**Background**

Owners of small gardens want a robotic lawn mower that needs no boundary wire. This one steers by camera. We already sell 18 V garden tools and a charging station, and the mower must use both. We mould plastic garden tools, and buy motors and electronic parts. Our largest press takes a piece of about 700 x 500 mm, and assembly is by hand on one line.

**Goals**

- Keep a lawn of 500 m2, cutting it once within a ten-hour day, charging included.
- Cut 200 mm wide, at any height from 30 to 60 mm, set without tools.
- Run 0.9 h on a charge, at an average draw of 50 W.
- Climb a 30% slope.
- Let the owner take out the battery without tools and change blades with one key.

**Constraints**

- Volume: 20,000 a year.
- Size: at most 700 x 480 x 320 mm, to fit under the station's roof. Mass: at most 14 kg, so that one person can carry it.
- Battery: our 18 V, 2.5 Ah slide-on pack, 121 x 78 x 52 mm, 0.6 kg.
- Station: its arm, 90 mm wide and 18 mm high, enters the nose with its middle 86 mm above the lawn. About 75 mm in, its sprung fingers close on two contacts that measure 25 mm over their outsides. It gives 21 V and 1.6 A.
- Environment: outdoors from spring to autumn, in sun, rain and wet clippings; IPX4.
- Safety: EN 50636-2-107. The blades must stop within two seconds when the mower is lifted or its stop control is pressed, and the mower must sense collisions.
- Cost: at most 230 euros to make, without battery and station.

**Design reasoning**

**What the lawn asks of the drive**

I size the drive at the 14 kg limit. On a 30% slope the weight pulls back with 14 x 9.81 x 0.287 = 39 N. Rolling resistance in grass, taken as 0.15 of the load, adds 20 N. With wheels of 104 mm radius that is 59 x 0.104 / 2 = 3.1 N m for each of two driven wheels.

At 40 rpm such a wheel runs at 0.44 m/s. A 200 mm cut then covers 0.087 m2/s, or about 280 m2 in 0.9 h. If overlap and turning waste 40%, 500 m2 takes three charges. Refilling 2.5 Ah at 1.6 A takes 94 minutes, so the day's work is about 7.4 hours.

**Two driven wheels and two casters**

Four driven wheels would climb better. But each gearmotor weighs 0.71 kg, so two more bring an estimated 12 kg to 13.4 kg, and they would raise the cost. A steered front axle needs another actuator and can't turn on the spot. I drive the two rear wheels separately and let two casters carry the nose. Gearmotors and battery lie at the rear axle, where their weight gives the tyres grip.

Each wheel has a bought brushless motor with a 150:1 planetary gearbox, rated at 4.5 N m against the 3.1 needed. A 6901 bearing in a moulded flange takes the wheel's load close to the wheel. The wheel sits on a 10 mm hexagon under one M6 screw. Its rim is glass-filled PP with a TPE tyre moulded on, in two rows of staggered lugs.

**A dry tub under a styled shell**

The outside needs openings for light, camera, button, dial and display. Sealing each of them would leave many joints to go wrong. Instead the main electronics sit in a PP-GF30 tub whose cover closes on one flat silicone ring with 14 screws. The ASA shell above it sheds water, stands the sun and carries the camera and controls. Rain that passes the console's seam falls into a pan and leaves through holes in its floor, above the sealed cover. The shell's two leads plug into sealed M12 sockets, so the tub can be closed and leak-tested before the shell goes on.

The battery bay opens into the tub at its terminal block, so its hatch has a gasket too. Two quarter-turn toggles squeeze it shut.

**Cutting with four small blades**

One rigid bar blade would pass every stone's blow to the spindle. Four blades of hardened stainless steel, 35 x 18 x 0.61 mm, swing back instead. They hang at two levels, 6 mm apart. Their pivots lie at 71.6 mm radius and their outer corners at 100 mm, which gives the 200 mm cut. At 2,900 rpm each 2.5 g blade pulls on its screw with 0.0025 x 0.083 x 304² = 19 N, carried by a brass insert in the PA6-GF30 disc.

The motor gives 0.2 N m x 304 rad/s = 61 W and drives the disc directly, without a belt to cover or replace. A guard travels with the cutter, its skirt 4 mm below the lower blades. It is open in front so that the grass enters standing. From the mower's side to the blades is about 110 mm. Whether that distance and the open front keep feet safe must be shown with the standard's foot probe. It also leaves an uncut strip along walls; whether owners may trim that by hand is still to be asked of the buyer.

**Setting the height by hand**

Raising the whole body on its wheels would lift 12 kg. I raise only the cutter, whose motor stands in a cup that slides through the tub's floor. A lead screw beside the cup would push on one side and cock it. An acetal ring round the cup, with three short thread segments, pushes round it instead.

The thread has 24 mm lead on about 83 mm mean diameter, a slope of 5.3 degrees, so it holds itself where friction exceeds 0.09, which a test under the motor's vibration must confirm. A 25-tooth pinion turns the 60-tooth ring: one turn of the dial gives 24 x 25 / 60 = 10 mm. Three turns cover the range. A motor and position sensor would do the same for more money, so the cost limit decides for a dial. A wiper and an O-ring seal the cup, on a face that is turned after moulding to remove the seams.

**A steady camera and a moving bumper**

A floating shell would sense knocks all round. But the camera sits in it, 191 mm above the lawn. One degree of tilt would shift a point seen 1 m ahead by about 0.1 m. So the shell is fixed and a separate bumper moves.

At 12 kg and 0.44 m/s the mower carries about 1.15 J. Four springs of about 1.1 N/mm, preloaded by 3 mm, rise from 13 to 75 N over 14 mm and take 0.6 J. The braked wheels must take the rest, and up to 1.7 J from the drive rotors, in the 10.5 mm after the switches open. That isn't shown yet; if they can't, the bumper needs more travel or stiffer springs. Each slot ends in a V, which centres the bumper and turns a sideways push into a backward one. Two magnets on the bumper leave Hall switches behind the tub's floor, so no lead or seal moves.

**Lifting and stopping**

When the nose is raised, each caster drops 12 mm and its magnet leaves a switch. The stop button stands up through the lid on two springs, at 5 N rising to 12 N. Its stems run in guides 45 mm long, so that a push on one end, 42 mm out, jams it only above a friction of 45 / (2 x 42) = 0.54, more than these plastics have. Its magnet must be present for the mower to run: a lost magnet or broken lead stops it. No bumper covers the tail, so the controller lets the mower reverse only once the blades stand still.

**Moulds, metal and bought parts**

At 20,000 a year moulds pay, and most pieces are shaped to open without slides. Parting lines follow wheel arches, bumper teeth and barb crests. ASA goes where the sun shines, PC where light passes and round the camera, and PA6-GF30 where gearbox, casters and blades load the plastic. Caster pins are cold headed; only the blade hub is turned from bar. Motors, bearings, round seals, battery terminals, camera and connectors are bought.

**Leads, assembly and service**

Drive and battery leads run straight to the main board above the gearmotors. One loom runs forward along each side, held in forks clear of the height gears. The blade motor's lead has a loop for 30 mm of travel.

The cutter goes into the tub first, then gearmotors through the side walls, boards, battery, seal and cover. The finished shell follows, then dial, lid, bumper, casters, wheels and blades. Each blade comes off from below with one 2.5 mm key.

**Check against the brief**

- 500 m2 in ten hours: 7.4 h calculated; to be tested with real overlap and the falling current at each charge's end.
- Cut: met, 200 mm wide and 30 to 60 mm high at the lower blades.
- Run time: 45 Wh / 50 W = 0.9 h, with no reserve; the average draw is to be tested.
- Slope: torque met, 4.5 against 3.1 N m; grip on wet grass to be tested. Standing still on the slope: missed. The model has no holding brake, and shorted windings only slow a wheel that already turns, so gear drag alone must hold the mower, which is untested. Unless a test shows that it does, each drive motor must get a brake that holds without power before release, lest the mower roll down onto someone. The slope pulls on each wheel with 39 x 0.104 / 2 = 2.03 N m, which asks 2.03 / 150 = 0.0135 N m of a brake on the motor's shaft. One has yet to be found that fits the 10 mm between motor and battery bay, and whose draw while driving stays within the 50 W.
- Size: met, about 615 x 422 x 285 mm. Mass: met by estimate, 12 kg.
- Battery and blade changes: met; two hand-turned toggles free the 78 mm wide pack in its 80.8 mm bay, and one 2.5 mm key the blades.
- Station: met; the slot's middle is 86 mm up, its throat is 114 x 23 mm, and the contacts stand about 75 mm in and measure 25.2 mm over their outsides.
- IPX4: to be tested, as is the vision processor's temperature without a fan.
- Safety standard and two-second stop: missed for a lift by the tail, otherwise to be tested. A lift by the tail, or a hit above or behind the bumper, is left to the inertial sensor, camera and wheel current. That is the price of the fixed shell. But a tilt of up to 17 degrees may also be a slope, and the rear wheels are fixed and can't drop. So before release the tail must get a sprung feeler that rides on the ground and stops the blades when it drops. The model still lacks it. Its place clear of the battery hatch, its travel and spring, its switch and a shape that doesn't catch in reverse have to be worked out, then tested on rough lawn. Hits on the shell have to be tested until each one stops the drive.
- Volume: moulded, headed and stamped pieces suit it, but the hours of hand assembly, with 131 screws to a mower, have yet to be worked out for one line.
- Press: met; the shell, the largest piece, is about 602 x 405 mm and fits within 700 x 500 mm.
- Cost: not costed; before release it must be added up against the 230 euros, brakes and feeler included. Two driven wheels, the hand dial, direct blade drive and moulds with few slides serve it.

design.py (build123d, millimetres) builds the pieces and their assembly, and ends with product, the parts list, where each made piece names the folder of its shop programs. Its other words: bodies: what moves as one, the first standing still; joins: how the copies of a body hold; joints: a tree, each at 0 in the pose drawn; after: joints that move first; holds_by: the pair that keeps a setting, or hand, or load; lifted: off the floor for this move; stops: copies that meet at the end of a range; couples: gears, screws, belts and cables; rolls: how it runs on the floor; springs: their two ends; cables: drawn only; order: each copy with the way it comes from, and how far; show: about six seconds of the product at work; comes_out: pulls right out; along: threaded on before the wire is fixed; yearly: how many are made in a year; spec: the ratings, loads, sizes and flows of such a product; turn: leaves its place by turning; drives: what moves each axis; tools: tool points with their payload; unit: two parts of one bought reducer or screw. Part 1 of 4:

FILE: design.py
"""Camera-guided robotic lawn mower, 200 mm cut. x runs from the nose to the tail, z up from the lawn; the mower's left is -y."""
import math
from functools import cache

from build123d import *


# ---------------------------------------------------------------- axes
AXLE_X, WHEEL_R = 478, 104
WHEEL_IN, WHEEL_W = 170, 38  # inner face from the centre line, width
CASTER_X, CASTER_Y, TRAIL = 105, 103, 20
ROLLER_D, ROLLER_W = 76, 48
SPINDLE_X = 299
CUT_D, CUT_LOW, CUT_HIGH, CUT_SET = 200, 30, 60, 45
DIAL_X = 384
STOP_X, STOP_TRAVEL = 287, 6
LID_X, LID_Z, LID_OPEN = 167, 235, 72  # open, its nose stands on the console's floor
BUMP_TRAVEL, BUMP_SWAY = 14, 4  # aft, and to either side
CASTER_DROP = 12  # its Hall switches open half way down

# ---------------------------------------------------------------- skin
WALL = 3
SEAM = 0.4  # between covers
INNER_R, OUTER_R, ROOT_R = WALL / 2, 1.5 * WALL, 0.8  # inside and outside a corner where two walls meet, and at the root of a small boss
SHUT_OFF = 3.5  # degrees by which the edges of trim, console and lid lean, as the steel of their moulds does below them
HEM_Z = 90  # lower edge of the shell
PAN_Z = 216  # floor of the shell under the console
_ = None  # a crease that has run out into the face at this station
# One row a station from nose to tail, one corner point a crease:
# hem, sill, sill top, ledge, ledge top, shoulder, fender chamfer, scoop lip, scoop floor, scoop brow, edge of the trim
SHELL = [
    [(13, 0, 90), _, _, (17, 0, 167), (30, 0, 177), (41, 0, 200), _, _, _, _, (54, 0, 204)],
    [(13, 45, 90), _, _, (17, 44, 167), (31, 43, 177), (43, 41, 200), _, _, _, _, (55, 28, 204)],
    [(14, 80, 90), _, _, (19, 79, 168), (33, 74, 177), (45, 69, 200), _, _, _, _, (57, 50, 204)],
    [(17, 111, 90), _, _, (23, 108, 170), (36, 104, 179), (50, 98, 199), _, _, _, _, (73, 74, 205)],
    [(50, 138, 90), _, _, (56, 136, 171), (66, 131, 180), (79, 127, 199), _, _, _, _, (96, 84, 209)],
    [(94, 175, 90), _, _, (97, 169, 171), (102, 161, 178), (115, 154, 198), _, _, _, _, (125, 96, 216)],
    [(140, 179, 90), _, _, (140, 175, 172), (140, 168, 178), (146, 161, 195), _, (150, 153, 201), (151, 149, 203), (152, 145, 205), (160, 109, 225)],
    [(178, 183, 90), (178, 181, 128), (178, 180, 135), (178, 178, 173), (178, 174, 178), (178, 169, 194), _, (180, 162, 202), (181, 159, 204), (182, 156, 206), (190, 119, 232)],
    [(200, 185, 90), (200, 183, 128), (200, 181, 135), (200, 179, 174), (200, 176, 178), (200, 173, 193), _, (200, 166, 205), (200, 161, 207), (202, 157, 214), (208, 123, 235)],
    [(235, 189, 90), (235, 187, 128), (235, 184, 135), (235, 182, 174), (235, 180, 178), (235, 178, 193), _, (235, 170, 209), (235, 155, 215), (233, 148, 231), (240, 130, 241)],
    [(275, 193, 90), (275, 191, 128), (275, 187, 135), _, _, (275, 184, 193), _, (275, 172, 211), (275, 152, 221), (277, 145, 240), (282, 137, 246)],
    [(318, 198, 90), (318, 196, 128), (315, 192, 135), _, _, (312, 189, 198), _, (308, 172, 215), (310, 151, 229), (314, 145, 247), (320, 136, 250)],
    [(352, 201, 90), (349, 200, 128), (342, 195, 135), _, _, (340, 191, 216), _, (338, 169, 228), (342, 150, 240), (346, 144, 252), (350, 134, 254)],
    [(375, 203, 90), (372, 200, 174), (365, 196, 179), _, _, (371, 193, 240), (376, 184, 244), (376, 165, 247), (376, 147, 249), (377, 142, 255), (380, 131, 257)],
    [(402, 204, 90), (398, 199, 205), _, _, _, (398, 194, 242), (400, 184, 249), (400, 162, 253), (401, 145, 255), (402, 140, 259), (405, 129, 260)],
    [(470, 206, 90), _, _, (468, 199, 210), _, (457, 194, 246), (455, 184, 255), (455, 155, 259), (455, 140, 260), (455, 135, 262), (455, 124, 263)],
    [(566, 208, 90), _, _, (562, 202, 187), (555, 200, 195), (512, 194, 249), (499, 184, 259), (498, 150, 262), _, _, (498, 118, 264)],
    [(590, 209, 90), _, _, (583, 202, 187), (573, 199, 194), (531, 194, 250), (513, 183, 261), _, _, _, (516, 115, 264)],
    [(598, 186, 90), _, _, (592, 182, 189), (579, 181, 196), (540, 178, 251), (524, 169, 261), _, _, _, (535, 104, 263)],
    [(614, 140, 90), _, _, (609, 139, 202), (592, 136, 208), (574, 133, 248), (562, 127, 257), _, _, _, (562, 87, 259)],
    [(621, 95, 90), _, _, (616, 95, 202), (597, 92, 208), (589, 87, 241), (582, 80, 252), _, _, _, (576, 69, 255)],
    [(615, 60, 90), _, _, (610, 60, 202), (600, 57, 208), (597, 54, 234), (595, 52, 244), _, _, _, (587, 46, 247)],
    [(616, 0, 90), _, _, (611, 0, 202), (601, 0, 208), (597, 0, 234), (595, 0, 244), _, _, _, (587, 0, 247)],
]
# At the same stations: seam between trim and console, crest of the console, height of the console's floor
CONSOLE = [
    [(134, 0, 232), (146, 0, 237), 223], [(135, 14, 232), (147, 13, 237), 223], [(136, 27, 232), (148, 26, 237), 223],
    [(138, 40, 232), (150, 42, 238), 223], [(152, 46, 235), (168, 48, 244), 223], [(168, 54, 238), (182, 50, 249), 223],
    [(188, 63, 241), (196, 54, 254), 223], [(208, 73, 244), (213, 59, 260), 238], [(224, 82, 247), (229, 63, 266), 250],
    [(248, 91, 250), (250, 67, 269), 257], [(284, 92, 254), (284, 71, 272), 257], [(320, 94, 258), (320, 73, 274), 257],
    [(350, 93, 260), (350, 74, 275), 257], [(380, 92, 262), (380, 74, 275), 257], [(405, 90, 263), (405, 74, 275), 257],
    [(455, 85, 264), (455, 72, 274), 257], [(498, 80, 264), (498, 69, 271), 257], [(522, 76, 264), (520, 67, 269), 257],
    [(545, 72, 263), (540, 65, 266), 250], [(563, 70, 262), (555, 63, 263), 240], [(564, 54, 256), (557, 50, 257), 240],
    [(564, 36, 251), (558, 33, 252), 240], [(565, 0, 251), (559, 0, 252), 240],
]
ARCH = [(355, 80), (360, 110), (370, 139), (384, 166), (402, 194), (413, 208), (455, 215), (489, 216), (531, 213), (554, 181)]
TAIL_Z = 181
HUMP = [(90, 86), (70, 104)]  # half width and height of the bumper's hump, foot and top
BAR_Z, BAR_H, BAR_Y = 134, 19, 141  # light bar
HOOD_Y, HOOD_Z = 45, 171  # camera hood at its foot
LENS_Z = 191
# Lid: its edge, and the top of its chamfer
LID = [
    [(153, 0, 240), (158, 0, 246)], [(154, 16, 240), (159, 14, 246)], [(157, 29, 240), (162, 26, 246)], [(162, 38, 241), (166, 34, 247)],
    [(176, 43, 246), (178, 39, 251)], [(232, 60, 267), (233, 56, 272)], [(284, 67, 273), (284, 63, 278)], [(350, 70, 275), (350, 66, 280)],
    [(430, 70, 275), (430, 65, 281)], [(500, 65, 272), (500, 53, 281)], [(548, 60, 266), (548, 44, 277)], [(570, 58, 262), (568, 42, 273)],
    [(586, 47, 261), (581, 37, 270)], [(588, 22, 261), (583, 17, 271)], [(589, 0, 261), (584, 0, 271)],
]
CROWN_R = 450
# Bumper: lower edge, top of its face, top of its chamfer
BUMPER = [
    [(2, 0, 51), (3, 0, 80), (15, 0, 87)], [(2, 45, 51), (3, 45, 80), (15, 45, 87)], [(3, 86, 51), (4, 86, 80), (16, 80, 87)],
    [(7, 118, 51), (8, 117, 81), (19, 110, 87)], [(42, 151, 51), (43, 150, 82), (51, 137, 87)], [(93, 192, 51), (93, 191, 83), (95, 174, 87)],
    [(140, 198, 51), (140, 197, 83), (140, 178, 87)], [(262, 210, 51), (262, 209, 83), (262, 190, 87)], [(284, 212, 51), (284, 211, 83), (284, 193, 87)],
    [(305, 210, 51), (305, 209, 84), (305, 195, 87)], [(355, 205, 51), (355, 203, 86), (355, 196, 87)], [(420, 199, 51), (420, 197, 86), (415, 190, 87)],
    [(425, 100, 51), (423, 100, 86), (418, 100, 87)], [(425, 0, 51), (423, 0, 86), (418, 0, 87)],
]
SLOT_Z, SLOT_MOUTH, SLOT_THROAT, HUMP_X = 86, (138, 29), (114, 23), 19  # charging slot
TOOTH_PITCH, TOOTH_TIP, TOOTH_ROOT, TEETH = 17, 59, 65, 15


# ---------------------------------------------------------------- ways to build
def flip(p):
    return Vector(p.X, -p.Y, p.Z)


def filled(rows):
    """The corner points as vectors; a crease that has run out lies evenly between its neighbours."""
    out = []
    for row in rows:
        known = [k for k, p in enumerate(row) if p is not None]
        out.append([Vector(row[a]) + (Vector(row[b]) - Vector(row[a])) * ((k - a) / (b - a)) for a, b in zip(known, known[1:]) for k in range(a, b)] + [Vector(row[-1])])
    return out


def heading(line, i):
    """The way a half outline runs at its point i."""
    before, after = line[i - 1] if i else flip(line[1]), line[i + 1] if i + 1 < len(line) else flip(line[-2])
    return ((line[i] - before).normalized() + (after - line[i]).normalized()).normalized()


def crease(rows, k):
    return [row[k] for row in filled(rows)]


def inward(line, by, rise=0.0, z=None):
    """A half outline moved in by so much, and up by rise or to the level z."""
    flat = [Vector(p.X, p.Y) for p in line]
    return [flat[i] + heading(flat, i).cross(Vector(0, 0, 1)) * by + Vector(0, 0, p.Z + rise if z is None else z) for i, p in enumerate(line)]


def flared(line, z, way, by=0.0):
    """A half outline run down to the level z at the shut-off angle, inward (1) or outward (-1), and moved that way by so much more."""
    return [inward(line, way * (by + (p.Z - z) * slope(SHUT_OFF)), z=z)[i] for i, p in enumerate(line)]


def blend(before, line, after, radius):
    """A crease rounded off: the lines where the round begins and ends, with the crease between them."""
    band = []
    for a, p, b in zip(before, line, after):
        reach = min(radius * max(math.tan(math.radians((p - a).get_angle(b - p)) / 2), 0.6), 0.45 * (a - p).length, 0.45 * (b - p).length)
        band.append((p + (a - p).normalized() * reach, p, p + (b - p).normalized() * reach))
    return list(zip(*band))


def eased(*creases):
    """The creases in their order; one that is given with a radius is rounded off, the last into the floor that closes it."""
    lines = [c if isinstance(c[0], Vector) else c[0] for c in creases]
    lines.append(inward(lines[-1], 12))
    return [c if isinstance(c[0], Vector) else blend(lines[k - 1], lines[k], lines[k + 1], c[1]) for k, c in enumerate(creases)]


def under(rows, wall):
    """The creases of the inner face, one wall under the outer."""
    grid, out = filled(rows), []
    lines = list(zip(*grid))
    for i, row in enumerate(rows):
        known, new = [k for k, p in enumerate(row) if p is not None], [None] * len(row)
        for j, k in enumerate(known):
            spans = [grid[i][b] - grid[i][a] for a, b in zip(known, known[1:])][max(j - 1, 0):j + 1]
            a, b = (heading(lines[k], i).cross(s).normalized() for s in (spans[0], spans[-1]))
            new[k] = grid[i][k] + (a + b) * (wall / (1 + a.dot(b)))
        out.append(new)
    return out


def spans(line):
    """A smooth closed curve that rounds the corners of a half outline and its mirror image: three poles to each corner."""
    full = [*line, *(flip(p) for p in line[-2:0:-1])]
    return [[(full[i - 1] + p) / 2, p, (p + full[(i + 1) % len(full)]) / 2] for i, p in enumerate(full)]


def closed(line, crown=0.0):
    """The faces that close a crease across the centre line, flat or arched to the radius crown."""
    ring = spans(line)
    if not crown and max(p.Z for p in line) - min(p.Z for p in line) < 1e-6:
        return [Face(Wire([Edge.make_bezier(*span) for span in ring]))]
    ridge = spans([Vector(p.X, 0, p.Z + (p.Y**2 / crown if crown and 1 < i < len(line) - 2 else 0)) for i, p in enumerate(line)])
    ridge[1][0], ridge[len(line) - 2][2] = (Vector(p.X, 0, p.Z) for p in (ring[1][0], ring[len(line) - 2][2]))
    faces = [Face.make_bezier_surface([ring[i], ridge[i], [flip(p) for p in ring[i]]]) for i in range(1, len(line) - 1)]
    return faces + [Face(Wire([Edge.make_bezier(*span), Edge.make_line(span[0], span[2])])) for span in (ring[0], ring[len(line) - 1])]


def sculpt(*lines, crown=0.0):
    """A solid skinned from crease to crease; a blend may stand for a crease."""
    bands = [[line] if isinstance(line[0], Vector) else line for line in lines]
    strips = [*((low[-1], high[0]) for low, high in zip(bands, bands[1:])), *(band for band in bands if len(band) > 1)]
    faces = [Face.make_bezier_surface(list(poles)) for strip in strips for poles in zip(*map(spans, strip))]
    return Solid(Shell(faces + closed(bands[0][0]) + closed(bands[-1][-1], crown)))


def slope(degrees):
    return math.tan(math.radians(degrees))


def post(x, y, z0, z1, d, draft=1.0):
    """A round boss or core pin, d across at z1, that widens by its draft towards z0."""
    root = d / 2 + abs(z1 - z0) * slope(draft)
    plane = Plane((x, y, z0), x_dir=(1, 0, 0), z_dir=(0, 0, z1 - z0))
    return Solid.make_cone(root, d / 2, abs(z1 - z0), plane) if draft else Solid.make_cylinder(d / 2, abs(z1 - z0), plane)


def rounded(points, radius=0.0):
    """A flat outline through the points (u, v), with round corners; a third number is that corner's own radius."""
    tips, ends, edges = [Vector(p[0], p[1]) for p in points], [], []
    for k, p in enumerate(tips):
        a, b = (tips[k - 1] - p).normalized(), (tips[(k + 1) % len(tips)] - p).normalized()
        r, half = points[k][2] if len(points[k]) > 2 else radius, math.acos(max(a.dot(b), -1)) / 2
        ends.append((p + a * (r / math.tan(half)), p + (a + b).normalized() * (r / math.sin(half) - r), p + b * (r / math.tan(half))) if r else (p,))
    for before, arc in zip(ends[-1:] + ends, ends):
        edges += [Edge.make_line(before[-1], arc[0])] if (before[-1] - arc[0]).length > 1e-6 else []
        edges += [Edge.make_three_point_arc(*arc)] if len(arc) > 1 else []
    return Wire(edges)


def oblong(length, width, radius=0.0):
    return rounded([(a * length / 2, b * width / 2) for a, b in ((-1, -1), (1, -1), (1, 1), (-1, 1))], radius)


def pad(x, y, z0, z1, length, width, radius=0.0, draft=1.0):
    """An oblong block or core, length x width at z1, that widens by its draft towards z0."""
    more = abs(z1 - z0) * slope(draft)
    top = oblong(length, width, radius).moved(Pos(x, y, z1))
    return Solid.extrude(Face(top), (0, 0, z0 - z1)) if not draft else Solid.make_loft([oblong(length + 2 * more, width + 2 * more, radius and radius + more).moved(Pos(x, y, z0)), top], True)


def across(points, y0, y1, radius=0.0):
    """A side outline (x, z), run from y0 to y1."""
    return Solid.extrude(Face(rounded(points, radius)).moved(Pos(0, y0, 0) * Rot(90, 0, 0)), (0, y1 - y0, 0))


def facing(x, wire):
    """A front outline (y, z), stood up at x."""
    return wire.moved(Plane.YZ.offset(x).location)


def lengthwise(points, x0, x1, radius=0.0):
    return Solid.extrude(Face(facing(x0, rounded(points, radius))), (x1 - x0, 0, 0))


def both(half):
    """A half outline (y, z) and its mirror image."""
    return [*half, *((-y, *rest) for y, *rest in reversed(half) if y)]


def pairs(*spots):
    return [(x, s * y, *rest) for x, y, *rest in spots for s in (-1, 1)]


def polar(radius, degrees):
    return radius * math.cos(math.radians(degrees)), radius * math.sin(math.radians(degrees))


def turned(points, radius=0.0):
    """A half section (r, z), revolved about z."""
    return Solid.revolve(Face(rounded(points, radius)).moved(Rot(90, 0, 0)), 360, Axis.Z)


def put(*solids):
    add(list(solids), clean=False)


def cut(*solids):
    add(list(solids), clean=False, mode=Mode.SUBTRACT)


def corners(part, low, high=None, inside=True):
    """A body's sharp inside corners, or else its sharp outside edges, that lie in the level low, or from there up to high."""
    met, found = {}, []
    for face in part.faces():
        for edge in face.edges().filter_by(lambda e: e.length > 0.01 and all(low - 0.01 < e.position_at(t).Z < (high or low) + 0.01 for t in (0, 0.4, 1))):
            normal = face.normal_at(edge.position_at(0.5))
            if edge in met and met[edge].get_angle(normal) > 20 and (met[edge].cross(normal).dot(edge.tangent_at(0.5)) > 0) == inside:
                found.append(edge)
            met[edge] = normal
    return found


def about(edges, spots, d):
    """Those of the edges that run round a boss or bore of about the diameter d, at one of the spots."""
    return [e for e in edges if any(all(abs(math.hypot(p.X - x, p.Y - y) - d / 2) < 0.9 for p in (e @ 0, e @ 0.4, e @ 1)) for x, y, *_z in spots)]


def nosed(solid, z, radius):
    """A boss or core with the edge of its end at z rounded."""
    return solid.fillet(radius, corners(solid, z, inside=False))


def inset(points, by):
    """An anticlockwise outline, moved in."""
    out = []
    for k, p in enumerate(points):
        a, b = ((Vector(*v[:2]) - Vector(*u[:2])).normalized().rotate(Axis.Z, 90) for u, v in ((points[k - 1], p), (p, points[(k + 1) % len(points)])))
        moved = Vector(*p[:2]) + (a + b) * (by / (1 + a.dot(b)))
        out.append((moved.X, moved.Y, p[2] - by * math.copysign(1, a.cross(b).Z)))
    return out


def prism(points, z0, z1, in0=0.0, in1=0.0):
    """An outline (x, y, corner radius) from z0 to z1, moved in by in0 and in1 there."""
    return Solid.make_loft([rounded(inset(points, by)).moved(Pos(0, 0, z)) for z, by in ((z0, in0), (z1, in1))], True)


def plan(*half):
    """An anticlockwise outline from its half at +y, given nose first."""
    return [*((x, -y, r) for x, y, r in half), *((x, y, r) for x, y, r in reversed(half) if y)]


def around(count, solid, start=0.0):
    return [solid.rotate(Axis.Z, start + 360 * k / count) for k in range(count)]


def stand(point, axis=(0, 0, 1), spin=0.0):
    """The place of a piece whose own z points along the axis."""
    return Plane(point, x_dir=(0, 1, 0) if axis[0] else (1, 0, 0), z_dir=axis).location * Rot(0, 0, spin)


def hollowed(outside, hollow):
    """A moulding: its outer body less the room under it."""
    with BuildPart() as part:
        put(outside)
        cut(hollow)
    return part.part


# ---------------------------------------------------------------- covers
# Screws in plastic: shank, pilot hole, clearance hole, boss
BIG, MID, SMALL = (3.9, 3.0, 4.4, 8.4), (3.5, 2.7, 4.0, 7.4), (2.9, 2.2, 3.3, 6.2)
M4_CLEAR, PCB = 4.3, 1.6
MAGNET_D, MAGNET_H, MAGNET_SEAT = 6, 3, 6.15  # under a Hall switch the south pole is up; one that is missing or turned over stops the mower
INLAY, BED_R = WALL + 0.3, 0.7  # depth of the trim's bed in the shell, and its corner, which the trim's edge clears
TRIM_SCREWS = pairs((112, 62, 203), (230, 104, 226), (380, 111, 243), (505, 98, 248))  # x, y, foot of the boss
CONSOLE_SCREWS, CONSOLE_FOOT = pairs((244, 42), (425, 46), (526, 42)), 234
CONSOLE_PILOTS = (17, 17, 20, 20, 17, 17)  # each is cored up to one wall under the console's floor
SHELL_POSTS = pairs((250, 165, 184), (564, 108, 228))  # x, y, foot of the boss
SPRUE_X, DRAIN_D = 335, 10  # the sprue is drilled out, and its hole drains the pan
LOOM_X, LOOM_Y, LOOM_D = 545, -52, 18  # where the console's lead leaves the pan
SOUNDER_AT, SOUND_D = (459, 30), 24  # the display board's sounder, and the hole under it in the pan
BADGE_X, BADGE_Z, BADGE_TILT = 106, 220, 18
BADGE = [(-26, 0, 4), (12, -33, 4), (12, 33, 4)]
STOP, STOP_R, STOP_TOP = (45, 84), 12, 284
STOP_STEM_Y, STOP_STEM_D, STOP_GUIDE_Z, STOP_GUIDE_L = 25, 12, 229, 45  # guides so long that a push on the button's end can't cock it
STOP_BOSS_Z, STOP_MAGNET_Z, STOP_HALL_Z = 271, 231.5, 238  # the magnet's top lies under its Hall switches, and leaves them as the button goes down
DIAL_D, DIAL_WELL_Z, DIAL_TOP = 55, 247, 262
DIAL_TICKS = 10  # round the well, each 1 mm of cutting height
FLOOR_Z = 257  # of the console
SCREEN_X, SCREEN = 467, (32, 72)
KEY_X, KEY_PITCH, KEYS, KEY = 501, 21, 4, (11, 15)
KEY_YS = [(k - (KEYS - 1) / 2) * KEY_PITCH for k in range(KEYS)]
PANEL_X, PANEL, PANEL_HOLES, PANEL_TOP = 477, (76, 112), pairs((-33, 50), (33, 50)), 246  # display board
PANEL_GASKET_X, PANEL_GASKET, PANEL_GASKET_T, PANEL_GAP = 479, (66, 90), 1, 0.7  # foam, and the gap that it is squeezed to
PANEL_WINDOWS = [(SCREEN_X, *SCREEN), (KEY_X, KEY[0] + 1, 80)]
HALL, HALL_HOLE = (42, 16), 17  # sensor board
HINGE_Y, HINGE_SCREWS, HINGE_FLOOR, PIN_D, JAW, JAW_MOUTH = 16, pairs((LID_X + 5, 25)), CONSOLE[0][2], 4, 2.3, 3.2
BRAKE_Y, BRAKE_D, BRAKE_T, BRAKE_SQUEEZE = HINGE_Y + 0.35, 9, 2, 0.4  # rubber washers inside the lid's lugs, which keep it open
WELL_DRAINS, WELL_DRAIN_D = (182, 551.5), 4  # at the low ends of the console's floor
CATCHES = pairs((438, 58))  # magnets that hold the lid shut
RAIN_X, RAIN_Y, RAIN_Z, RAIN_FLOOR = 257, 6, 254.5, 4  # two electrodes in a cup, into which the lid's dish drips
BEZEL_X, BEZEL_SCREWS, BEZEL_TAB_Z = 24.5, pairs((44, 28)), 203
BAR_SCREWS, BAR_TAB_Z, BAR_BOARD_X, BAR_BOARD_YS = pairs((29, 60)), 142.5, 34, (-88, -30, 30, 88)
BUMP_POSTS, BUMP_SEAT, BUMP_SPRING, BUMP_SPRING_D = pairs((215, 132), (330, 132)), 22, 34, 11
SLIDER_D, SLIDER_FLANGE, SLIDER_T, SLIDER_PILOT, BUMP_PLAY = 11, 28, 2.5, 6.6, 0.3
BUMPER_TOP, BUMP_TAB_Z = BUMPER[0][2][2], 99
BUMP_EDGE_X = 46  # the bumper's inner edge, clear of the caster forks at the end of its travel
BUMP_MAGNETS = pairs((185, 103))
TRIM_EDGE, TRIM_SEAM, CREST = crease(SHELL, -1), [Vector(r[0]) for r in CONSOLE], [Vector(r[1]) for r in CONSOLE]
BADGE_PLACE = Pos(BADGE_X, 0, BADGE_Z) * Rot(0, -BADGE_TILT, 0)


def hole(x, y, z0, z1, d):
    return post(x, y, z0, z1, d, 0)


def pilot(x, y, mouth, end, d):
    """A cored hole with its draft, d across at half its depth."""
    return post(x, y, mouth, end, d - abs(end - mouth) * slope(0.6), 0.6)


def bar_outline(x, more=0.0):
    """The light bar seen from the front: its ends are cut off at the lower corners."""
    y, low, high = BAR_Y + more, BAR_Z - BAR_H / 2 - more, BAR_Z + BAR_H / 2 + more
    return facing(x, rounded(both([(y - 6, low), (y, low + 6), (y, high)]), 2.5))


def nose_line(z, depth):
    """The shell's nose at the height z, so far under its face."""
    line = [row[0] + (row[3] - row[0]) * ((z - HEM_Z) / (row[3].Z - HEM_Z)) for row in filled(SHELL)[:6]]
    return inward([*line, Vector(120, 150, z), Vector(121, 70, z), Vector(122, 0, z)], depth, z=z)


def arches(reach=40):
    """What the wheel arches and the open tail take out of the shell, so far out from the arches' inner side."""
    side = 175
    return [*(across([*ARCH, (ARCH[-1][0] + 10, ARCH[0][1])], s * side, s * (side + reach), 8) for s in (-1, 1)), pad(550 + reach, 0, HEM_Z - 6, TAIL_Z + 1, 2 * reach, 2 * (side + reach + 5), draft=0)]


@cache
def shell_form():
    """The shell's outer body, the room under it, and the light bar's window."""
    bed, bed_in = inward(TRIM_EDGE, 0.3, -INLAY), inward(TRIM_SEAM, -5, -INLAY - 2)
    pan = inward(TRIM_SEAM, -2, z=PAN_Z)
    soffit, brim, bottom = inward(bed, -1.5, -WALL), inward(bed_in, -WALL, -WALL), inward(pan, -WALL + 0.3, -WALL)
    rows = under(SHELL, WALL)
    for row, point in zip(rows[-3:], soffit[-3:]):  # at the tail the inner face runs straight to the underside of the trim's bed
        row[-1] = point
    with BuildPart() as outside:
        *side, ledge_top, shoulder, chamfer_line, lip, scoop, brow, edge = zip(*filled(SHELL))
        put(sculpt(*eased(*side, (ledge_top, INNER_R), shoulder, chamfer_line, lip, (scoop, INNER_R), brow, edge, (bed, BED_R), (bed_in, OUTER_R), (pan, INNER_R))))
        put(*(post(x, y, PAN_Z - 1, CONSOLE_FOOT, 14, 2) for x, y in CONSOLE_SCREWS), pad(22.4, 0, BAR_Z + BAR_H, HOOD_Z - SEAM, 12, 2 * HOOD_Y - 3, 1, 0.6))  # the console's seats, the chin under the camera
        fillet(corners(outside, PAN_Z), INNER_R)
        cut(*(post(x, y, z + 25, z, MID[3] + 1) for x, y, z in TRIM_SCREWS))
    with BuildPart() as hollow:
        hem, sill, sill_top, ledge, ledge_top, shoulder, chamfer_line, lip, scoop, brow, _edge = zip(*filled(rows))
        put(sculpt(*eased(inward(hem, -0.2, z=HEM_Z - 5), sill, sill_top, (ledge, INNER_R), ledge_top, *((line, INNER_R) for line in (shoulder, chamfer_line, lip)), scoop,
                          *((line, INNER_R) for line in (brow, soffit, brim)), (bottom, OUTER_R))))
        cut(*(post(x, y, z + 22, z - WALL, MID[3] + 6) for x, y, z in TRIM_SCREWS), *(post(x, y, z + 36, z, BIG[3]) for x, y, z in SHELL_POSTS),
            *(post(x, y, BAR_TAB_Z + 36, BAR_TAB_Z, SMALL[3], 0.6) for x, y in BAR_SCREWS))
        for x, y, z in SHELL_POSTS:  # crossed ribs tie each boss to the skin
            cut(pad(x, y, z + 50, z + 1, 36, 1.6, draft=0.6), pad(x, y, z + 50, z + 1.5, 1.6, 32, draft=0.6))
        put(*arches(), lengthwise(both([(HUMP[0][0] + 4, HUMP[0][1] - 1), (HUMP[1][0] + 1, HUMP[1][1] + 2)]), 5, 30),
            pad(50, 0, 160, 225, 54, 2 * HOOD_Y, 2, 0.6), prism(BADGE, 195, 235, -7.2, -6.6).moved(Pos(BADGE_X, 0)))  # arches, tail, notch over the bumper, openings for camera and badge
        put(*(post(x, y, PAN_Z - 6, CONSOLE_FOOT - WALL, 8.4, 2) for x, y in CONSOLE_SCREWS), *(hole(x, y, PAN_Z, CONSOLE_FOOT + 1, MID[2]) for x, y in CONSOLE_SCREWS),
            *(hole(x, y, z - 5, z + 1, MID[2]) for x, y, z in TRIM_SCREWS), *(pilot(x, y, z - 1, z + 23, BIG[1]) for x, y, z in SHELL_POSTS),
            *(pilot(x, y, BAR_TAB_Z - 1, BAR_TAB_Z + 16, SMALL[1]) for x, y in BAR_SCREWS), hole(DIAL_X, 0, PAN_Z - 6, PAN_Z + 1, 30), hole(LOOM_X, LOOM_Y, PAN_Z - 6, PAN_Z + 1, LOOM_D),
            hole(*SOUNDER_AT, PAN_Z - 6, PAN_Z + 1, SOUND_D))
    with BuildPart() as window:
        put(Solid.make_loft([bar_outline(5, 1.0), bar_outline(70, 0.3)], True))
        cut(sculpt(nose_line(BAR_Z - 14, 5), nose_line(BAR_Z + 14, 5)))
    return outside.part, hollow.part, window.part


def make_shell():
    outside, hollow, window = shell_form()
    with BuildPart() as shell:
        put(outside)
        cut(hollow)
        cut(window, hole(SPRUE_X, 0, PAN_Z - 6, PAN_Z + 1, DRAIN_D))
    return shell.part


def hood(wall=0.0):
    """The camera hood, or the room under it."""
    rows = [(6 - wall, 206 - wall / 2, 37), (29, 217, 38), (54, 216, 37), (86 - 3 * wall, 211 + wall / 2, 35)]  # x, top, half width at the shoulder
    return Solid.make_loft([facing(x, rounded(both([(HOOD_Y + 1.4 - wall, 150 - wall), (HOOD_Y - 1.5 - wall, 192), (y - wall * 0.8, top - wall * 1.08, 11 - wall)]))) for x, top, y in rows], True)


@cache
def trim_form():
    edge, seam = inward(TRIM_EDGE, SEAM + 0.45), inward(TRIM_SEAM, -SEAM)
    with BuildPart() as outside:
        put(sculpt(flared(edge, 150, -1), edge, seam, flared(seam, 195, 1)))
        put(hood() - across([(0, 140), (5.3, 140), (10.6, 215), (0, 215)], -60, 60))  # ahead of the hood's mouth the body leans back by 4 degrees
        cut(prism(BADGE, 0, 6, -0.6, -11).moved(BADGE_PLACE))
    with BuildPart() as hollow:
        put(sculpt(flared(edge, 145, -1, 3), inward(edge, -3, -WALL - 1), inward(edge, 0.5, -WALL + 0.1), inward(seam, -0.5, -WALL - 0.1), inward(seam, 3, -WALL)))
        put(hood(WALL))
        put(across([(0, 140), (0, 215), (10, 215), (24, HOOD_Z), (60, HOOD_Z), (60, 140)], -60, 60))
        cut(*(post(x, y, z + 22, z, MID[3]) for x, y, z in TRIM_SCREWS), *(post(x, y, BEZEL_TAB_Z + 16, BEZEL_TAB_Z, SMALL[3]) for x, y in BEZEL_SCREWS),
            prism(BADGE, -2.6, 3.4, -1.2, -11.6).moved(BADGE_PLACE))
        put(*(pilot(x, y, z - 1, z + 12, MID[1]) for x, y, z in TRIM_SCREWS), *(pilot(x, y, BEZEL_TAB_Z - 1, BEZEL_TAB_Z + 9, SMALL[1]) for x, y in BEZEL_SCREWS))
    return outside.part, hollow.part


def make_trim():
    return hollowed(*trim_form())


def make_badge():
    with BuildPart() as badge:
        put(prism(BADGE, 0, 3, 0, 0.3), Solid.make_loft([rounded(inset(BADGE, 0.3)).moved(Pos(0, 0, 3)), rounded([(x, y, 1.5) for x, y, r in inset(BADGE, 3.8)]).moved(Pos(0, 0, 6.5))], True))
        sunk = [(x, y, 1.5) for x, y, r in inset(BADGE, 5.5)]
        cut(prism(sunk, 5.5, 7, 1, -0.5), prism([(x, y, 2) for x, y, r in inset(BADGE, 2.4)], -1, 3, 0, 0.8))
    return badge.part


@cache
def console_form():
    seam, lip = inward(TRIM_SEAM, SEAM), inward(CREST, 3.2, -0.3)
    floor = [Vector(p.X, p.Y, row[2]) for p, row in zip(inward(CREST, 4.6), CONSOLE)]
    board = [(PANEL_X + x, y) for x, y in PANEL_HOLES]
    with BuildPart() as outside:
        put(sculpt(*eased(flared(seam, 200, -1), seam, CREST, lip, (floor, INNER_R))))
        put(*(post(STOP_X, s * STOP_STEM_Y, FLOOR_Z - 1, STOP_GUIDE_Z + STOP_GUIDE_L, STOP_STEM_D + 4.6, 0.6) for s in (-1, 1)))
        cut(nosed(post(DIAL_X, 0, FLOOR_Z + 1, DIAL_WELL_Z, DIAL_D + 10, 8), DIAL_WELL_Z, INNER_R), pad(RAIN_X, 0, FLOOR_Z + 1, RAIN_Z, 11, 23, 5, 4),
            *(hole(x, y, FLOOR_Z - MAGNET_H, FLOOR_Z + 1, MAGNET_SEAT) for x, y in CATCHES))
        cut(*(tick.moved(Pos(DIAL_X, 0)) for tick in around(DIAL_TICKS, pad(DIAL_D / 2 + 11, 0, FLOOR_Z + 1, FLOOR_Z - 0.5, 6, 1.2, draft=5))))
    with BuildPart() as hollow:
        put(sculpt(*eased(flared(seam, 195, -1, 3), inward(seam, -3, -3.3), inward(seam, 1.5, -3.3), (inward(CREST, 0.4, -3.6), INNER_R), (inward(floor, -3, -WALL), OUTER_R))))
        cut(nosed(post(DIAL_X, 0, FLOOR_Z, DIAL_WELL_Z - WALL, DIAL_D + 15, 8), DIAL_WELL_Z - WALL, OUTER_R - 0.5), pad(RAIN_X, 0, FLOOR_Z - 1.5, RAIN_Z - RAIN_FLOOR, 15, 27, 7, 4),
            *(post(x, y, FLOOR_Z, CONSOLE_FOOT, MID[3]) for x, y in CONSOLE_SCREWS), *(post(x, y, FLOOR_Z, PANEL_TOP, SMALL[3]) for x, y in board),
            *(post(STOP_X, s * STOP_STEM_Y, FLOOR_Z, STOP_GUIDE_Z, STOP_STEM_D + 5.4, 0.6) for s in (-1, 1)), *(post(STOP_X + s * HALL_HOLE, 0, FLOOR_Z, STOP_HALL_Z + PCB, SMALL[3]) for s in (-1, 1)),
            *(post(x, y, FLOOR_Z, FLOOR_Z - 5, MAGNET_D + 4) for x, y in CATCHES))
        roots = corners(hollow, FLOOR_Z - WALL, inside=False)
        fillet(about(roots, [(DIAL_X, 0)], DIAL_D + 18) + about(roots, pairs((STOP_X, STOP_STEM_Y)), STOP_STEM_D + 6), INNER_R)
        put(*(pilot(x, y, CONSOLE_FOOT - 1, CONSOLE_FOOT + depth, MID[1]) for (x, y), depth in zip(CONSOLE_SCREWS, CONSOLE_PILOTS)), *(pilot(x, y, PANEL_TOP - 1, PANEL_TOP + 9, SMALL[1]) for x, y in board),
            *(post(STOP_X, s * STOP_STEM_Y, STOP_GUIDE_Z - 1, STOP_TOP - WALL, STOP_STEM_D + 0.45, 0.55) for s in (-1, 1)), *(pilot(STOP_X + s * HALL_HOLE, 0, STOP_HALL_Z, FLOOR_Z - WALL, SMALL[1]) for s in (-1, 1)),
            hole(DIAL_X, 0, DIAL_WELL_Z - 5, DIAL_WELL_Z + 1, 20), pad(SCREEN_X, 0, FLOOR_Z - 5, FLOOR_Z + 1, *SCREEN, 4), *(pad(KEY_X, y, FLOOR_Z - 5, FLOOR_Z + 1, KEY[0] + 0.8, KEY[1] + 0.8, 3.4) for y in KEY_YS),
            *(hole(x, y, HINGE_FLOOR - 5, HINGE_FLOOR + 1, SMALL[2]) for x, y in HINGE_SCREWS), *(hole(RAIN_X, s * RAIN_Y, RAIN_Z - 6, RAIN_Z + 1, M4_CLEAR) for s in (-1, 1)),
            *(hole(x, 0, PAN_Z, FLOOR_Z, WELL_DRAIN_D) for x in WELL_DRAINS))
    return outside.part, hollow.part


def make_console():
    return hollowed(*console_form())


def dish(wall=0.0):
    """The hollow in the lid round the stop button."""
    low = oblong(STOP[0] + 10 + wall, STOP[1] + 9 + wall, STOP_R + 4).moved(Pos(STOP_X, 0, 274 - wall) * Rot(0, -3, 0))
    high = rounded([(-66, -44), (54, -57), (54, 57), (-66, 44)], 18).moved(Pos(STOP_X, 0, 279.5 - wall) * Rot(0, -6, 0))
    return Solid.make_loft([low, high, high.moved(Pos(0, 0, 12))], True)


@cache
def lid_form():
    edge, top = crease(LID, 0), crease(LID, 1)
    with BuildPart() as outside:
        put(sculpt(flared(edge, 220, -1, 0.4), edge, top, crown=CROWN_R))
        cut(dish())
    with BuildPart() as hollow:
        put(sculpt(flared(edge, 215, -1, 3), inward(edge, -3, -1.5), inward(edge, 2.5, -1.5), inward(top, 1, -WALL), crown=CROWN_R))
        cut(dish(WALL))
        lug = [(LID_X - 3, LID_Z - 4.3, 4), (LID_X + 3.2, LID_Z - 4.3, 4), (LID_X + 14, LID_Z + 22), (LID_X - 10.5, LID_Z + 22), (LID_X - 10.5, LID_Z + 5)]
        cut(*(across(lug, y - 3, y + 3) & pad(LID_X, y, LID_Z + 24, LID_Z - 5, 40, 3.4, draft=0.6) for y in (-HINGE_Y - 2.1, HINGE_Y + 2.1)), *(post(x, y, 290, FLOOR_Z, MAGNET_D + 3.4) for x, y in CATCHES))
        put(pad(STOP_X, 0, 260, 290, STOP[0] + 6, STOP[1] + 4, STOP_R + 2), *(hole(x, y, FLOOR_Z - 1, FLOOR_Z + MAGNET_H, MAGNET_SEAT) for x, y in CATCHES),
            *(post(x, y, FLOOR_Z + 1, FLOOR_Z + 20, MAGNET_D - 1.4) for x, y in CATCHES))
    return outside.part, hollow.part


def make_lid():
    outside, hollow = lid_form()
    with BuildPart() as lid:
        put(outside)
        cut(hollow)
        cut(hole(0, 0, -HINGE_Y - 4.5, HINGE_Y + 4.5, PIN_D + 0.2).moved(stand((LID_X, 0, LID_Z), (0, 1, 0))))
    return lid.part


def make_lid_hinge(drilled=True):
    """Stands on the console's floor, clear of the lid's nose. The lid's pin snaps into its two jaws, which let go before the lid breaks if it is forced past its stop."""
    height, root, half = LID_Z - HINGE_FLOOR, 3.5, BRAKE_Y - BRAKE_T + BRAKE_SQUEEZE
    top, screws = height + 4.5, [(x - LID_X, y) for x, y in HINGE_SCREWS]
    with BuildPart() as hinge:
        put(pad(0, 0, 0, top, JAW_MOUTH + 2 * JAW - 0.3, 2 * half + 2, draft=0.6) & lengthwise(both([(half + 0.12, 0), (half - 0.02, height + 2), (half - 1, top)]), -9, 9))  # its ends lead the rubber washers in
        put(pad(5.5, 0, 0, root - 0.3, 10, 2 * screws[1][1] + 9, 4), *(post(x, y, 1, 8.5, SMALL[3]) for x, y in screws))
        cut(across(both([(JAW_MOUTH / 2 - 0.12, root, 1.2), (JAW_MOUTH / 2, height + 1.5), (JAW_MOUTH / 2 + 0.7, top + 0.2)]), -HINGE_Y, HINGE_Y), *(pilot(x, y, -1, 7.3, SMALL[1]) for x, y in screws))
        if drilled:
            cut(hole(0, 0, -HINGE_Y - 1, HINGE_Y + 1, PIN_D + 0.1).moved(stand((0, 0, height), (0, 1, 0))))
    return hinge.part


PIN_GRIP = 2 * HINGE_Y + 8.2  # from the head to the groove of a DIN 6799 clip 3.2
HINGE_PIN = [(0, -1.2), (3.2, -1.2), (3.2, 0), (PIN_D / 2, 0), (PIN_D / 2, PIN_GRIP), (1.6, PIN_GRIP), (1.6, PIN_GRIP + 0.65), (PIN_D / 2, PIN_GRIP + 0.65), (PIN_D / 2, PIN_GRIP + 2), (1.6, PIN_GRIP + 2.4), (0, PIN_GRIP + 2.4)]


def make_hinge_pin():
    with BuildPart() as pin:
        put(turned(HINGE_PIN))
    return pin.part


def make_stop_button():
    """z = 0 is its top."""
    skirt, boss = FLOOR_Z + STOP_TRAVEL - STOP_TOP, STOP_BOSS_Z - STOP_TOP
    sections = lambda wall, rows: [oblong(STOP[0] - 2 * (wall + by), STOP[1] - 2 * (wall + by), STOP_R - wall - by).moved(Pos(0, 0, z)) for z, by in rows]
    with BuildPart() as button:
        put(Solid.make_loft(sections(0, [(skirt, -0.3), (-5, 0.4), (0, 5)]), True))
        cut(Solid.make_loft(sections(2.5, [(skirt - 1, -0.3), (-6, 0.4), (-WALL, 3.2)]), True))
        fillet(corners(button, -6, -WALL), 2 * INNER_R)
        put(*(post(0, s * STOP_STEM_Y, -2, boss, MID[3]) for s in (-1, 1)))
        fillet(corners(button, -WALL), ROOT_R)
        cut(*(pilot(0, s * STOP_STEM_Y, boss - 1, -2.2, MID[1]) for s in (-1, 1)))
    return button.part


def make_stop_yoke():
    """Two hollow stems, screwed to the button from inside, and the bar between them that carries the magnet and stops on the guides. Its plastic doesn't swell, so the stems keep their pitch."""
    low, top = STOP_GUIDE_Z - WALL, STOP_TOP - WALL
    with BuildPart() as yoke:
        put(pad(0, 0, low, STOP_GUIDE_Z, STOP_STEM_D + 6, 2 * STOP_STEM_Y + STOP_STEM_D + 6, 8), post(0, 0, low + 1, STOP_MAGNET_Z + 1.2, MAGNET_D + 4),
            *(post(0, s * STOP_STEM_Y, low + 1, top, STOP_STEM_D, 0.55) for s in (-1, 1)))
        cut(post(0, 0, low - 1, STOP_MAGNET_Z, MAGNET_SEAT - 0.05, 0.55))  # shut at the top: a magnet that comes loose can only fall away from its switches
        for y in (-STOP_STEM_Y, STOP_STEM_Y):
            cut(post(0, y, low - 1, STOP_BOSS_Z - WALL, MID[3] + 0.4, 0.55), hole(0, y, STOP_BOSS_Z - 4, STOP_BOSS_Z + 1, MID[2]), post(0, y, top + 1, STOP_BOSS_Z, MID[3] + 0.15))
            chamfer(about(corners(yoke, top, inside=False), [(0, y)], MID[3]), ROOT_R - 0.2)  # clears the root of the button's boss
    return yoke.part


def make_keypad():
    """z = 0 is the board it stands on."""
    top, length = FLOOR_Z - WALL - PANEL_GAP - PANEL_TOP, KEYS * KEY_PITCH + 4
    with BuildPart() as keypad:
        put(pad(0, 0, 0, top, 18, length, 2), *(pad(0, y, top - 1, top + PANEL_GAP + 5, *KEY, 3, 2) for y in KEY_YS))
        cut(*(pad(0, y, -1, top - 1.2, 14.6, KEY_PITCH - 2.4, 1.5) for y in KEY_YS))
        put(*(post(0, y, top, 5.3, 4, 3) for y in KEY_YS))
    return keypad.part


def make_panel_gasket():
    """Seals display and keypad against the console."""
    with BuildPart() as gasket:
        put(pad(0, 0, 0, PANEL_GASKET_T, *PANEL_GASKET, 3, 0))
        cut(*(pad(x - PANEL_GASKET_X, 0, -1, 2, length, width, 3, 0) for x, length, width in PANEL_WINDOWS))
    return gasket.part


CAMERA_Z, CAMERA_HOLES = -17, pairs((0, 14))  # behind the bezel's face
POD, POD_Z, POD_WALL, POD_LEAD_Y, GROMMET_D = (42, 36), -26, 2, -8, 9  # the closed room round the camera
POD_ROOM = [size - 2 * POD_WALL for size in POD]

def make_bezel(drilled=True):
    """z looks forward along the lens, y is up."""
    low, tab = HOOD_Z + 0.6 - LENS_Z, BEZEL_TAB_Z - LENS_Z
    with BuildPart() as bezel:
        put(prism([(-41.4, low, 1), (41.4, low, 1), (40.1, 1, 20), (34.8, 20, 8), (-34.8, 20, 8), (-40.1, 1, 20)], -2.5, 0, 0, 0.05))
        put(pad(0, 0, -2, POD_Z, *POD, 4.5, 0.6), pad(0, low + 1, -1, 3.5, 80, 1.6))  # the pod's wall, and a sill that laps over the shell's chin
        cut(pad(0, 0, POD_Z - 1, -2.5, *(size - 0.5 for size in POD_ROOM), 2.3, 0.6))
        fillet(corners(bezel, -2.5), POD_WALL / 2)
        put(turned([(0, -7), (12, -7), (19, -2), (0, -2)]), *(post(y, x, -2, CAMERA_Z, SMALL[3]) for x, y in CAMERA_HOLES),
            *(pad(y, tab - 1.05, -2, BEZEL_X - x - 5, 10, 2, draft=0.5) for x, y in BEZEL_SCREWS))
        cut(turned([(0, 1), (18, 1), (11, -3.5), (9.5, -2), (8.05, -2), (8.05, -4), (7, -4), (7, -8), (0, -8)]), *(pilot(y, x, CAMERA_Z - 1, CAMERA_Z + 9, SMALL[1]) for x, y in CAMERA_HOLES))
        if drilled:
            cut(*(hole(0, 0, 0, 6, SMALL[2]).moved(stand((y, tab + 2, BEZEL_X - x), (0, -1, 0))) for x, y in BEZEL_SCREWS))
    return bezel.part


def make_camera_cap():
    """Welded onto the bezel's rim, in which its tongue locates it."""
    with BuildPart() as cap:
        put(pad(0, 0, 0, -POD_WALL, *POD, 4.5), pad(0, 0, -1, 1.5, *(size - 0.3 for size in POD_ROOM), 2.4))
        cut(pad(0, 0, 2, 0, *(size - 2.7 for size in POD_ROOM), 1.2), hole(0, POD_LEAD_Y, -POD_WALL - 1, 1, GROMMET_D))
    return cap.part


@cache
def light_lens_form():
    rows = [(-11, 3), (-4.5, -0.6), (4.5, -0.6), (11, 3)]  # height from the middle, depth under the shell's face
    with BuildPart() as outside:
        put(Solid.make_loft([bar_outline(5, -0.9), bar_outline(72, -0.2)], True))
        add(sculpt(*(nose_line(BAR_Z + z, depth) for z, depth in rows)), mode=Mode.INTERSECT)
    with BuildPart() as hollow:
        put(sculpt(*(nose_line(BAR_Z + z * 1.1, depth + 2.8) for z, depth in [(-44, 3), *rows, (44, 3)])))
        cut(*(post(0, 0, 10, BAR_BOARD_X, SMALL[3] - 0.4, 0.6).moved(stand((0, y, BAR_Z - 2), (1, 0, 0))) for y in BAR_BOARD_YS),
            *(pad(0, 0, 10, x + 4, 11, 2, draft=0.5).moved(stand((0, y, BAR_TAB_Z - 1.1), (1, 0, 0))) for x, y in BAR_SCREWS))
        put(*(pilot(0, 0, BAR_BOARD_X + 1, 16.5 + abs(y) / 22, SMALL[1]).moved(stand((0, y, BAR_Z - 2), (1, 0, 0))) for y in BAR_BOARD_YS),
            *(Solid.extrude(Face(rounded([(-1.7, -1.65, 1.6), (9, -1.9), (9, 1.9), (-1.7, 1.65, 1.6)])), (0, 0, 6)).moved(Pos(x, y, BAR_TAB_Z - 4)) for x, y in BAR_SCREWS))
    return outside.part, hollow.part


def make_light_lens():
    return hollowed(*light_lens_form())


def comb():
    """What the gaps between the bumper's teeth take out of its lower edge."""
    teeth = [(k * TOOTH_PITCH + dy, z) for k in range(TEETH // 2 + 1) for dy, z in ((-2.5, TOOTH_TIP), (2.5, TOOTH_TIP), (6.5, TOOTH_ROOT), (10.5, TOOTH_ROOT))][1:-4]
    return lengthwise(both([(150, 48), (128, TOOTH_ROOT), *reversed(teeth)]), -5, 60)


def upsweep(reach=220):
    """What the rise towards its two ends takes out of that edge."""
    return across([(270, 50), (270, 40), (390, 40), (375, 56)], -reach, reach)


@cache
def bumper_form():
    low, edge, top = zip(*filled(BUMPER))
    (foot_y, _foot_z), (top_y, top_z) = HUMP
    hump = lambda *rows: Solid.make_loft([rounded([(x, -y), (back, -y), (back, y), (x, y)]).moved(Pos(0, 0, z)) for x, back, y, z in rows], True)  # rows: front, back, half width, height
    (wide, high), (narrow, least) = SLOT_MOUTH, SLOT_THROAT
    frame = [facing(x, rounded(both([(w / 2 - 4, SLOT_Z - h / 2 - 2.6), (w / 2 + 2.4, SLOT_Z - h / 2 + 4.4), (w / 2 + 2.8, top_z)]))) for x, w, h in ((0, wide, high), (HUMP_X + 2.5, narrow, least))]
    with BuildPart() as outside:
        put(sculpt(low, edge, top))
        put(hump((5.6, HUMP_X + 0.6, foot_y + 4, 78), (7.4, HUMP_X, top_y, top_z - 2)))
        for x, y in BUMP_POSTS:  # trough and seat of each spring
            seat = x - BUMP_SEAT - BUMP_SPRING
            put(pad(seat - 1.2, y, BUMPER_TOP - 1, BUMP_TAB_Z, 2.2, BUMP_SPRING_D + 5), *(pad(seat + 4, y + s * (BUMP_SPRING_D / 2 + 1.3), BUMPER_TOP - 1, BUMP_TAB_Z - 4, 22, 1.8) for s in (-1, 1)))
        put(*(post(x, y, BUMPER_TOP - 1, BUMP_TAB_Z, MAGNET_D + 3.4) for x, y in BUMP_MAGNETS))
        cut(across([(353, 92), (368, 55), (369, 40), (440, 40), (440, 92)], -220, 220), *(hole(x, y, BUMP_TAB_Z - MAGNET_H, BUMP_TAB_Z + 1, MAGNET_SEAT) for x, y in BUMP_MAGNETS),
            *(post(x, y, BUMP_TAB_Z, BUMPER_TOP, MAGNET_D - 1.4) for x, y in BUMP_MAGNETS))
    with BuildPart() as hollow:
        put(sculpt(*eased(inward(low, WALL + 0.2, z=46), (inward(edge, WALL + 0.2, -WALL + 0.3), INNER_R), inward(top, 0.5, -WALL))))
        put(hump((8.6, HUMP_X - 2, foot_y + 2, 76), (10, HUMP_X - 2.6, top_y - 0.5, top_z - 5)))
        cut(Solid.make_loft(frame, True) & hump((-1, HUMP_X + 0.7, wide, 60), (-1, HUMP_X + 1.4, wide, top_z + 1)))  # the slot's wall
        cut(*(pad(x + dx, y + math.copysign(36, y), BUMPER_TOP - 1, BUMPER_TOP - 12, 1.8, 84) for x, y in BUMP_POSTS for dx in (-33, 17)))
        (front, _y), (rear, y), (magnet_x, magnet_y) = BUMP_POSTS[1], BUMP_POSTS[3], BUMP_MAGNETS[1]
        lugs = [(front - 72, y + 36), (front - 66, y - 12), (magnet_x - 8, magnet_y - 8), (magnet_x + 8, magnet_y - 8), (front + 20, y - 17), (front + 22, y + 36), (rear - 72, y + 36), (rear - 66, y - 12), (rear - 22, y - 18), (440, y - 18)]
        opening = plan((HUMP_X + 2, narrow / 2 + 8, 4), (BUMP_EDGE_X, narrow / 2 + 9, 3), (BUMP_EDGE_X, 124, 16), (98, 166, 8), *((*corner, 3) for corner in lugs))
        put(prism(opening, 60, BUMPER_TOP + 1, -0.3, 0))
        put(comb(), upsweep())
        back, cam, room = 0.3 - BUMP_TRAVEL, BUMP_SWAY * slope(30), SLIDER_D / 2 + 0.2  # each slot ends in two Vs: the springs centre the bumper in one, out of which a push from the side cams it aft, and the other is its stop
        way = plan((back, 0, 0), (back + cam, BUMP_SWAY, 0), (-cam, BUMP_SWAY, 0), (0, 0, 0))
        put(*(prism(way, BUMPER_TOP - 5, BUMPER_TOP + 0.5, -room, -room).moved(Pos(x - 0.15, y)) for x, y in BUMP_POSTS))
    slot = Solid.make_loft([facing(x, oblong(w, h, r).moved(Pos(0, SLOT_Z))) for x, (w, h), r in ((0, SLOT_MOUTH, 11), (HUMP_X + 2.5, SLOT_THROAT, 9))], True)
    return outside.part, hollow.part, slot


def make_bumper():
    outside, hollow, slot = bumper_form()
    with BuildPart() as bumper:
        put(outside)
        cut(hollow)
        cut(slot)
    return bumper.part


def make_bumper_slider():
    """Runs in a slot of the bumper and carries it on its flange; z = 0 is the end of the tub's post."""
    low = -WALL - 2 * BUMP_PLAY
    with BuildPart() as slider:
        put(turned([(0, low - SLIDER_T), (SLIDER_FLANGE / 2 - 0.1, low - SLIDER_T), (SLIDER_FLANGE / 2, low), (SLIDER_D / 2, low), (SLIDER_D / 2 - 0.04, 0), (SLIDER_PILOT / 2, 0), (SLIDER_PILOT / 2, 0.9), (SLIDER_PILOT / 2 - 0.4, 1.3), (0, 1.3)]))
        cut(pilot(0, 0, low - SLIDER_T - 1, 2, BIG[2] - 0.1))
    return slider.part


# ---------------------------------------------------------------- chassis
TUB_WALL, TUB_DRAFT = 4, 2
TUB_Y, TUB_TAIL = 148, 545
TUB = plan((56, 92, 20), (114, TUB_Y, 20), (TUB_TAIL, TUB_Y, 18))
DECK_Z, SUMP_Z, SUMP_X, RIM_Z = 100, 70, 416, 162  # undersides of the floor, the drive bay's front, the joint
RIM_W, GROOVE_W, GROOVE_DEPTH = 6.5, 4, 4
COVER_SCREWS = pairs((46.5, 50), (78.4, 126.8), (150, 157.5), (290, 157.5), (410, 157.5), (526, 157.5), (554.5, 92))
COVER_LOW, COVER_TOP = 176, 208
VENT_AT = (170, 0)
HANDLE_X, HANDLE_Y, HANDLE_W, HANDLE_H = 592, 73.5, 20, 19  # the carrying bar under the shell's tail
SOCKET_X, SOCKET_Y, SOCKET_Z, SOCKET_D, SOCKET_HOLE = 300, -100, 124, 16, 41 / 64 * IN  # M12 sockets in the left and the rear wall, for the shell's two leads
FLANGE_Y, FLANGE_SCREWS, FLANGE_BORE = 158, pairs((-30, 21), (30, 21)), 52
CASTER_SCREW, CASTER_TOWER_Z = 27, 148
CUP_R, COLLAR_Z, CUP_SEAL_Z = 40, 87, 104
CUP_CORD, CUP_GROOVE, CUP_GLAND = 4, 5, 3.3  # O-ring 79 x 4, and its groove's width and depth
WIPER_R, WIPER_Z, WIPER_H = 44, 89, 5  # wiper ring 80 x 88 x 5
DRUM_SCREWS, DRUM_Z = pairs((-52, 52), (52, 52)), 136
MAIN_X, MAIN, MAIN_HOLES, MAIN_Z = 480, (108, 190), pairs((-46, 80), (46, 80), (0, 20)), 152
VISION_X, VISION, VISION_HOLES, VISION_Z = 170, (80, 100), pairs((-35, 45), (35, 45)), 114
BAY_X, BAY_Y, BAY_TOP, BAY_MOUTH = 425, 40.4, 134, 551
BAY_R = 1  # in the bay's corners, as much as the pack's edges clear
GRIP_X, GRIP_Y = 512, 60  # room for thumb and fingers beside the pack's end
TERMINAL_X, TERMINAL_Y, TERMINAL_Z = 440, 24, 143
RAIL_Y, RAIL_Z, RAIL_L = 25.3, 119.9, 80  # the bay's rails, in the pack's grooves
HATCH_X, HATCH_Z, HATCH_HALF, HATCH_FRAME = 555, 143, GRIP_Y + 7, 5.5
TOGGLES, TOGGLE_T, TOGGLE_W, SPIGOT_D, SPIGOT_H = pairs((BAY_MOUTH + HATCH_FRAME, HATCH_HALF + 7, 88)), 4, 9, 6.1, 4.1
GASKET, GASKET_W, GASKET_T, GASKET_BED = (2 * GRIP_Y + 8, 65), 3.5, 3, 1.9
GASKET_Y = (BAY_TOP + SUMP_Z) / 2 - HATCH_Z
CHARGE_X, CHARGE_Z, CHARGE_BOLT_Y, CHARGE_POST_D, CHARGE_GROOVE = 78, SUMP_Z, 24, 21, 1.15
INSERT_D, INSERT_L, INSERT_FLANGE, INSERT_T = 5.6, 8, 8, 0.8  # flanged heat-set insert M4
RIB_XS, FORK_Y, FORK_Z = (SPINDLE_X - 70, SPINDLE_X + 70), 84, 120  # cross ribs, and the forks on them that hold the looms clear of the gears
INSIDE = DECK_Z + TUB_WALL
# The Hall switches hang under their boards: x, y, z, and the board's turn
HALL_SPOTS = [*((CASTER_X, s * CASTER_Y, CASTER_TOWER_Z + 5, 0) for s in (-1, 1)), *((x, y, INSIDE + 1.6, -math.copysign(90, y)) for x, y in BUMP_MAGNETS)]
HALL_SCREWS = [(x + dx, y + dy, z) for x, y, z, turn in HALL_SPOTS for s in (-1, 1) for dx, dy in [polar(s * HALL_HOLE, turn)]]


def lean(z):
    """How far the tub's wall has drawn in at this height."""
    return abs(RIM_Z - z) * slope(TUB_DRAFT)


def socket_places():
    """On the inner face of the wall, looking out."""
    inner, out, down = lean(SOCKET_Z) + TUB_WALL, *polar(1, -TUB_DRAFT)
    return [Plane((SOCKET_X, inner - TUB_Y, SOCKET_Z), x_dir=(-1, 0, 0), z_dir=(0, -out, down)).location, Plane((TUB_TAIL - inner, SOCKET_Y, SOCKET_Z), x_dir=(-down, 0, out), z_dir=(out, 0, down)).location]


def pillar(x, y, z0, z1, screw):
    """A tall boss, and the cores that hollow it from above and from below."""
    return post(x, y, z0 + 1, z1, screw[3] + 1, 1.5), [pilot(x, y, z1 + 1, z1 - 17, screw[1]), post(x, y, z0 - 1, z1 - 20, screw[3] - 2.6, 1.5)]


def wheel_place(side, y):
    return stand((AXLE_X, side * y, WHEEL_R), (0, side, 0))


def bay_room(x1=BAY_MOUTH + 1):
    def section(x, rails):
        g = (x - BAY_X) * slope(0.5)
        rail = [(BAY_Y + g, RAIL_Z - 2 + g, 1.2), (RAIL_Y + g, RAIL_Z - 2 + g, 0.5), (RAIL_Y + g, RAIL_Z + 2 - g, 0.5), (BAY_Y + g, RAIL_Z + 2 - g, 1.2)]
        return facing(x, rounded(both([(BAY_Y + g, SUMP_Z + 4.2 - g), *(rail if rails else []), (BAY_Y + g, BAY_TOP - 4.2 + g)]), 2))

    front, rear = (Solid.make_loft([section(x, rails) for x in ends], True) for ends, rails in (((BAY_X, BAY_X + RAIL_L), True), ((BAY_X + RAIL_L, x1), False)))
    grip = Solid.make_loft([facing(x, oblong(2 * (GRIP_Y + g), BAY_TOP - SUMP_Z - 7.6 + 2 * g, 2).moved(Pos(0, (BAY_TOP + SUMP_Z) / 2))) for x, g in ((GRIP_X, 0), (x1, (x1 - GRIP_X) * slope(0.55)))], True)
    with BuildPart() as bay:
        put(rear, *(core.fillet(BAY_R, core.faces().sort_by(Axis.X)[0].edges()) for core in (front, grip)))
    return bay.part.solid()
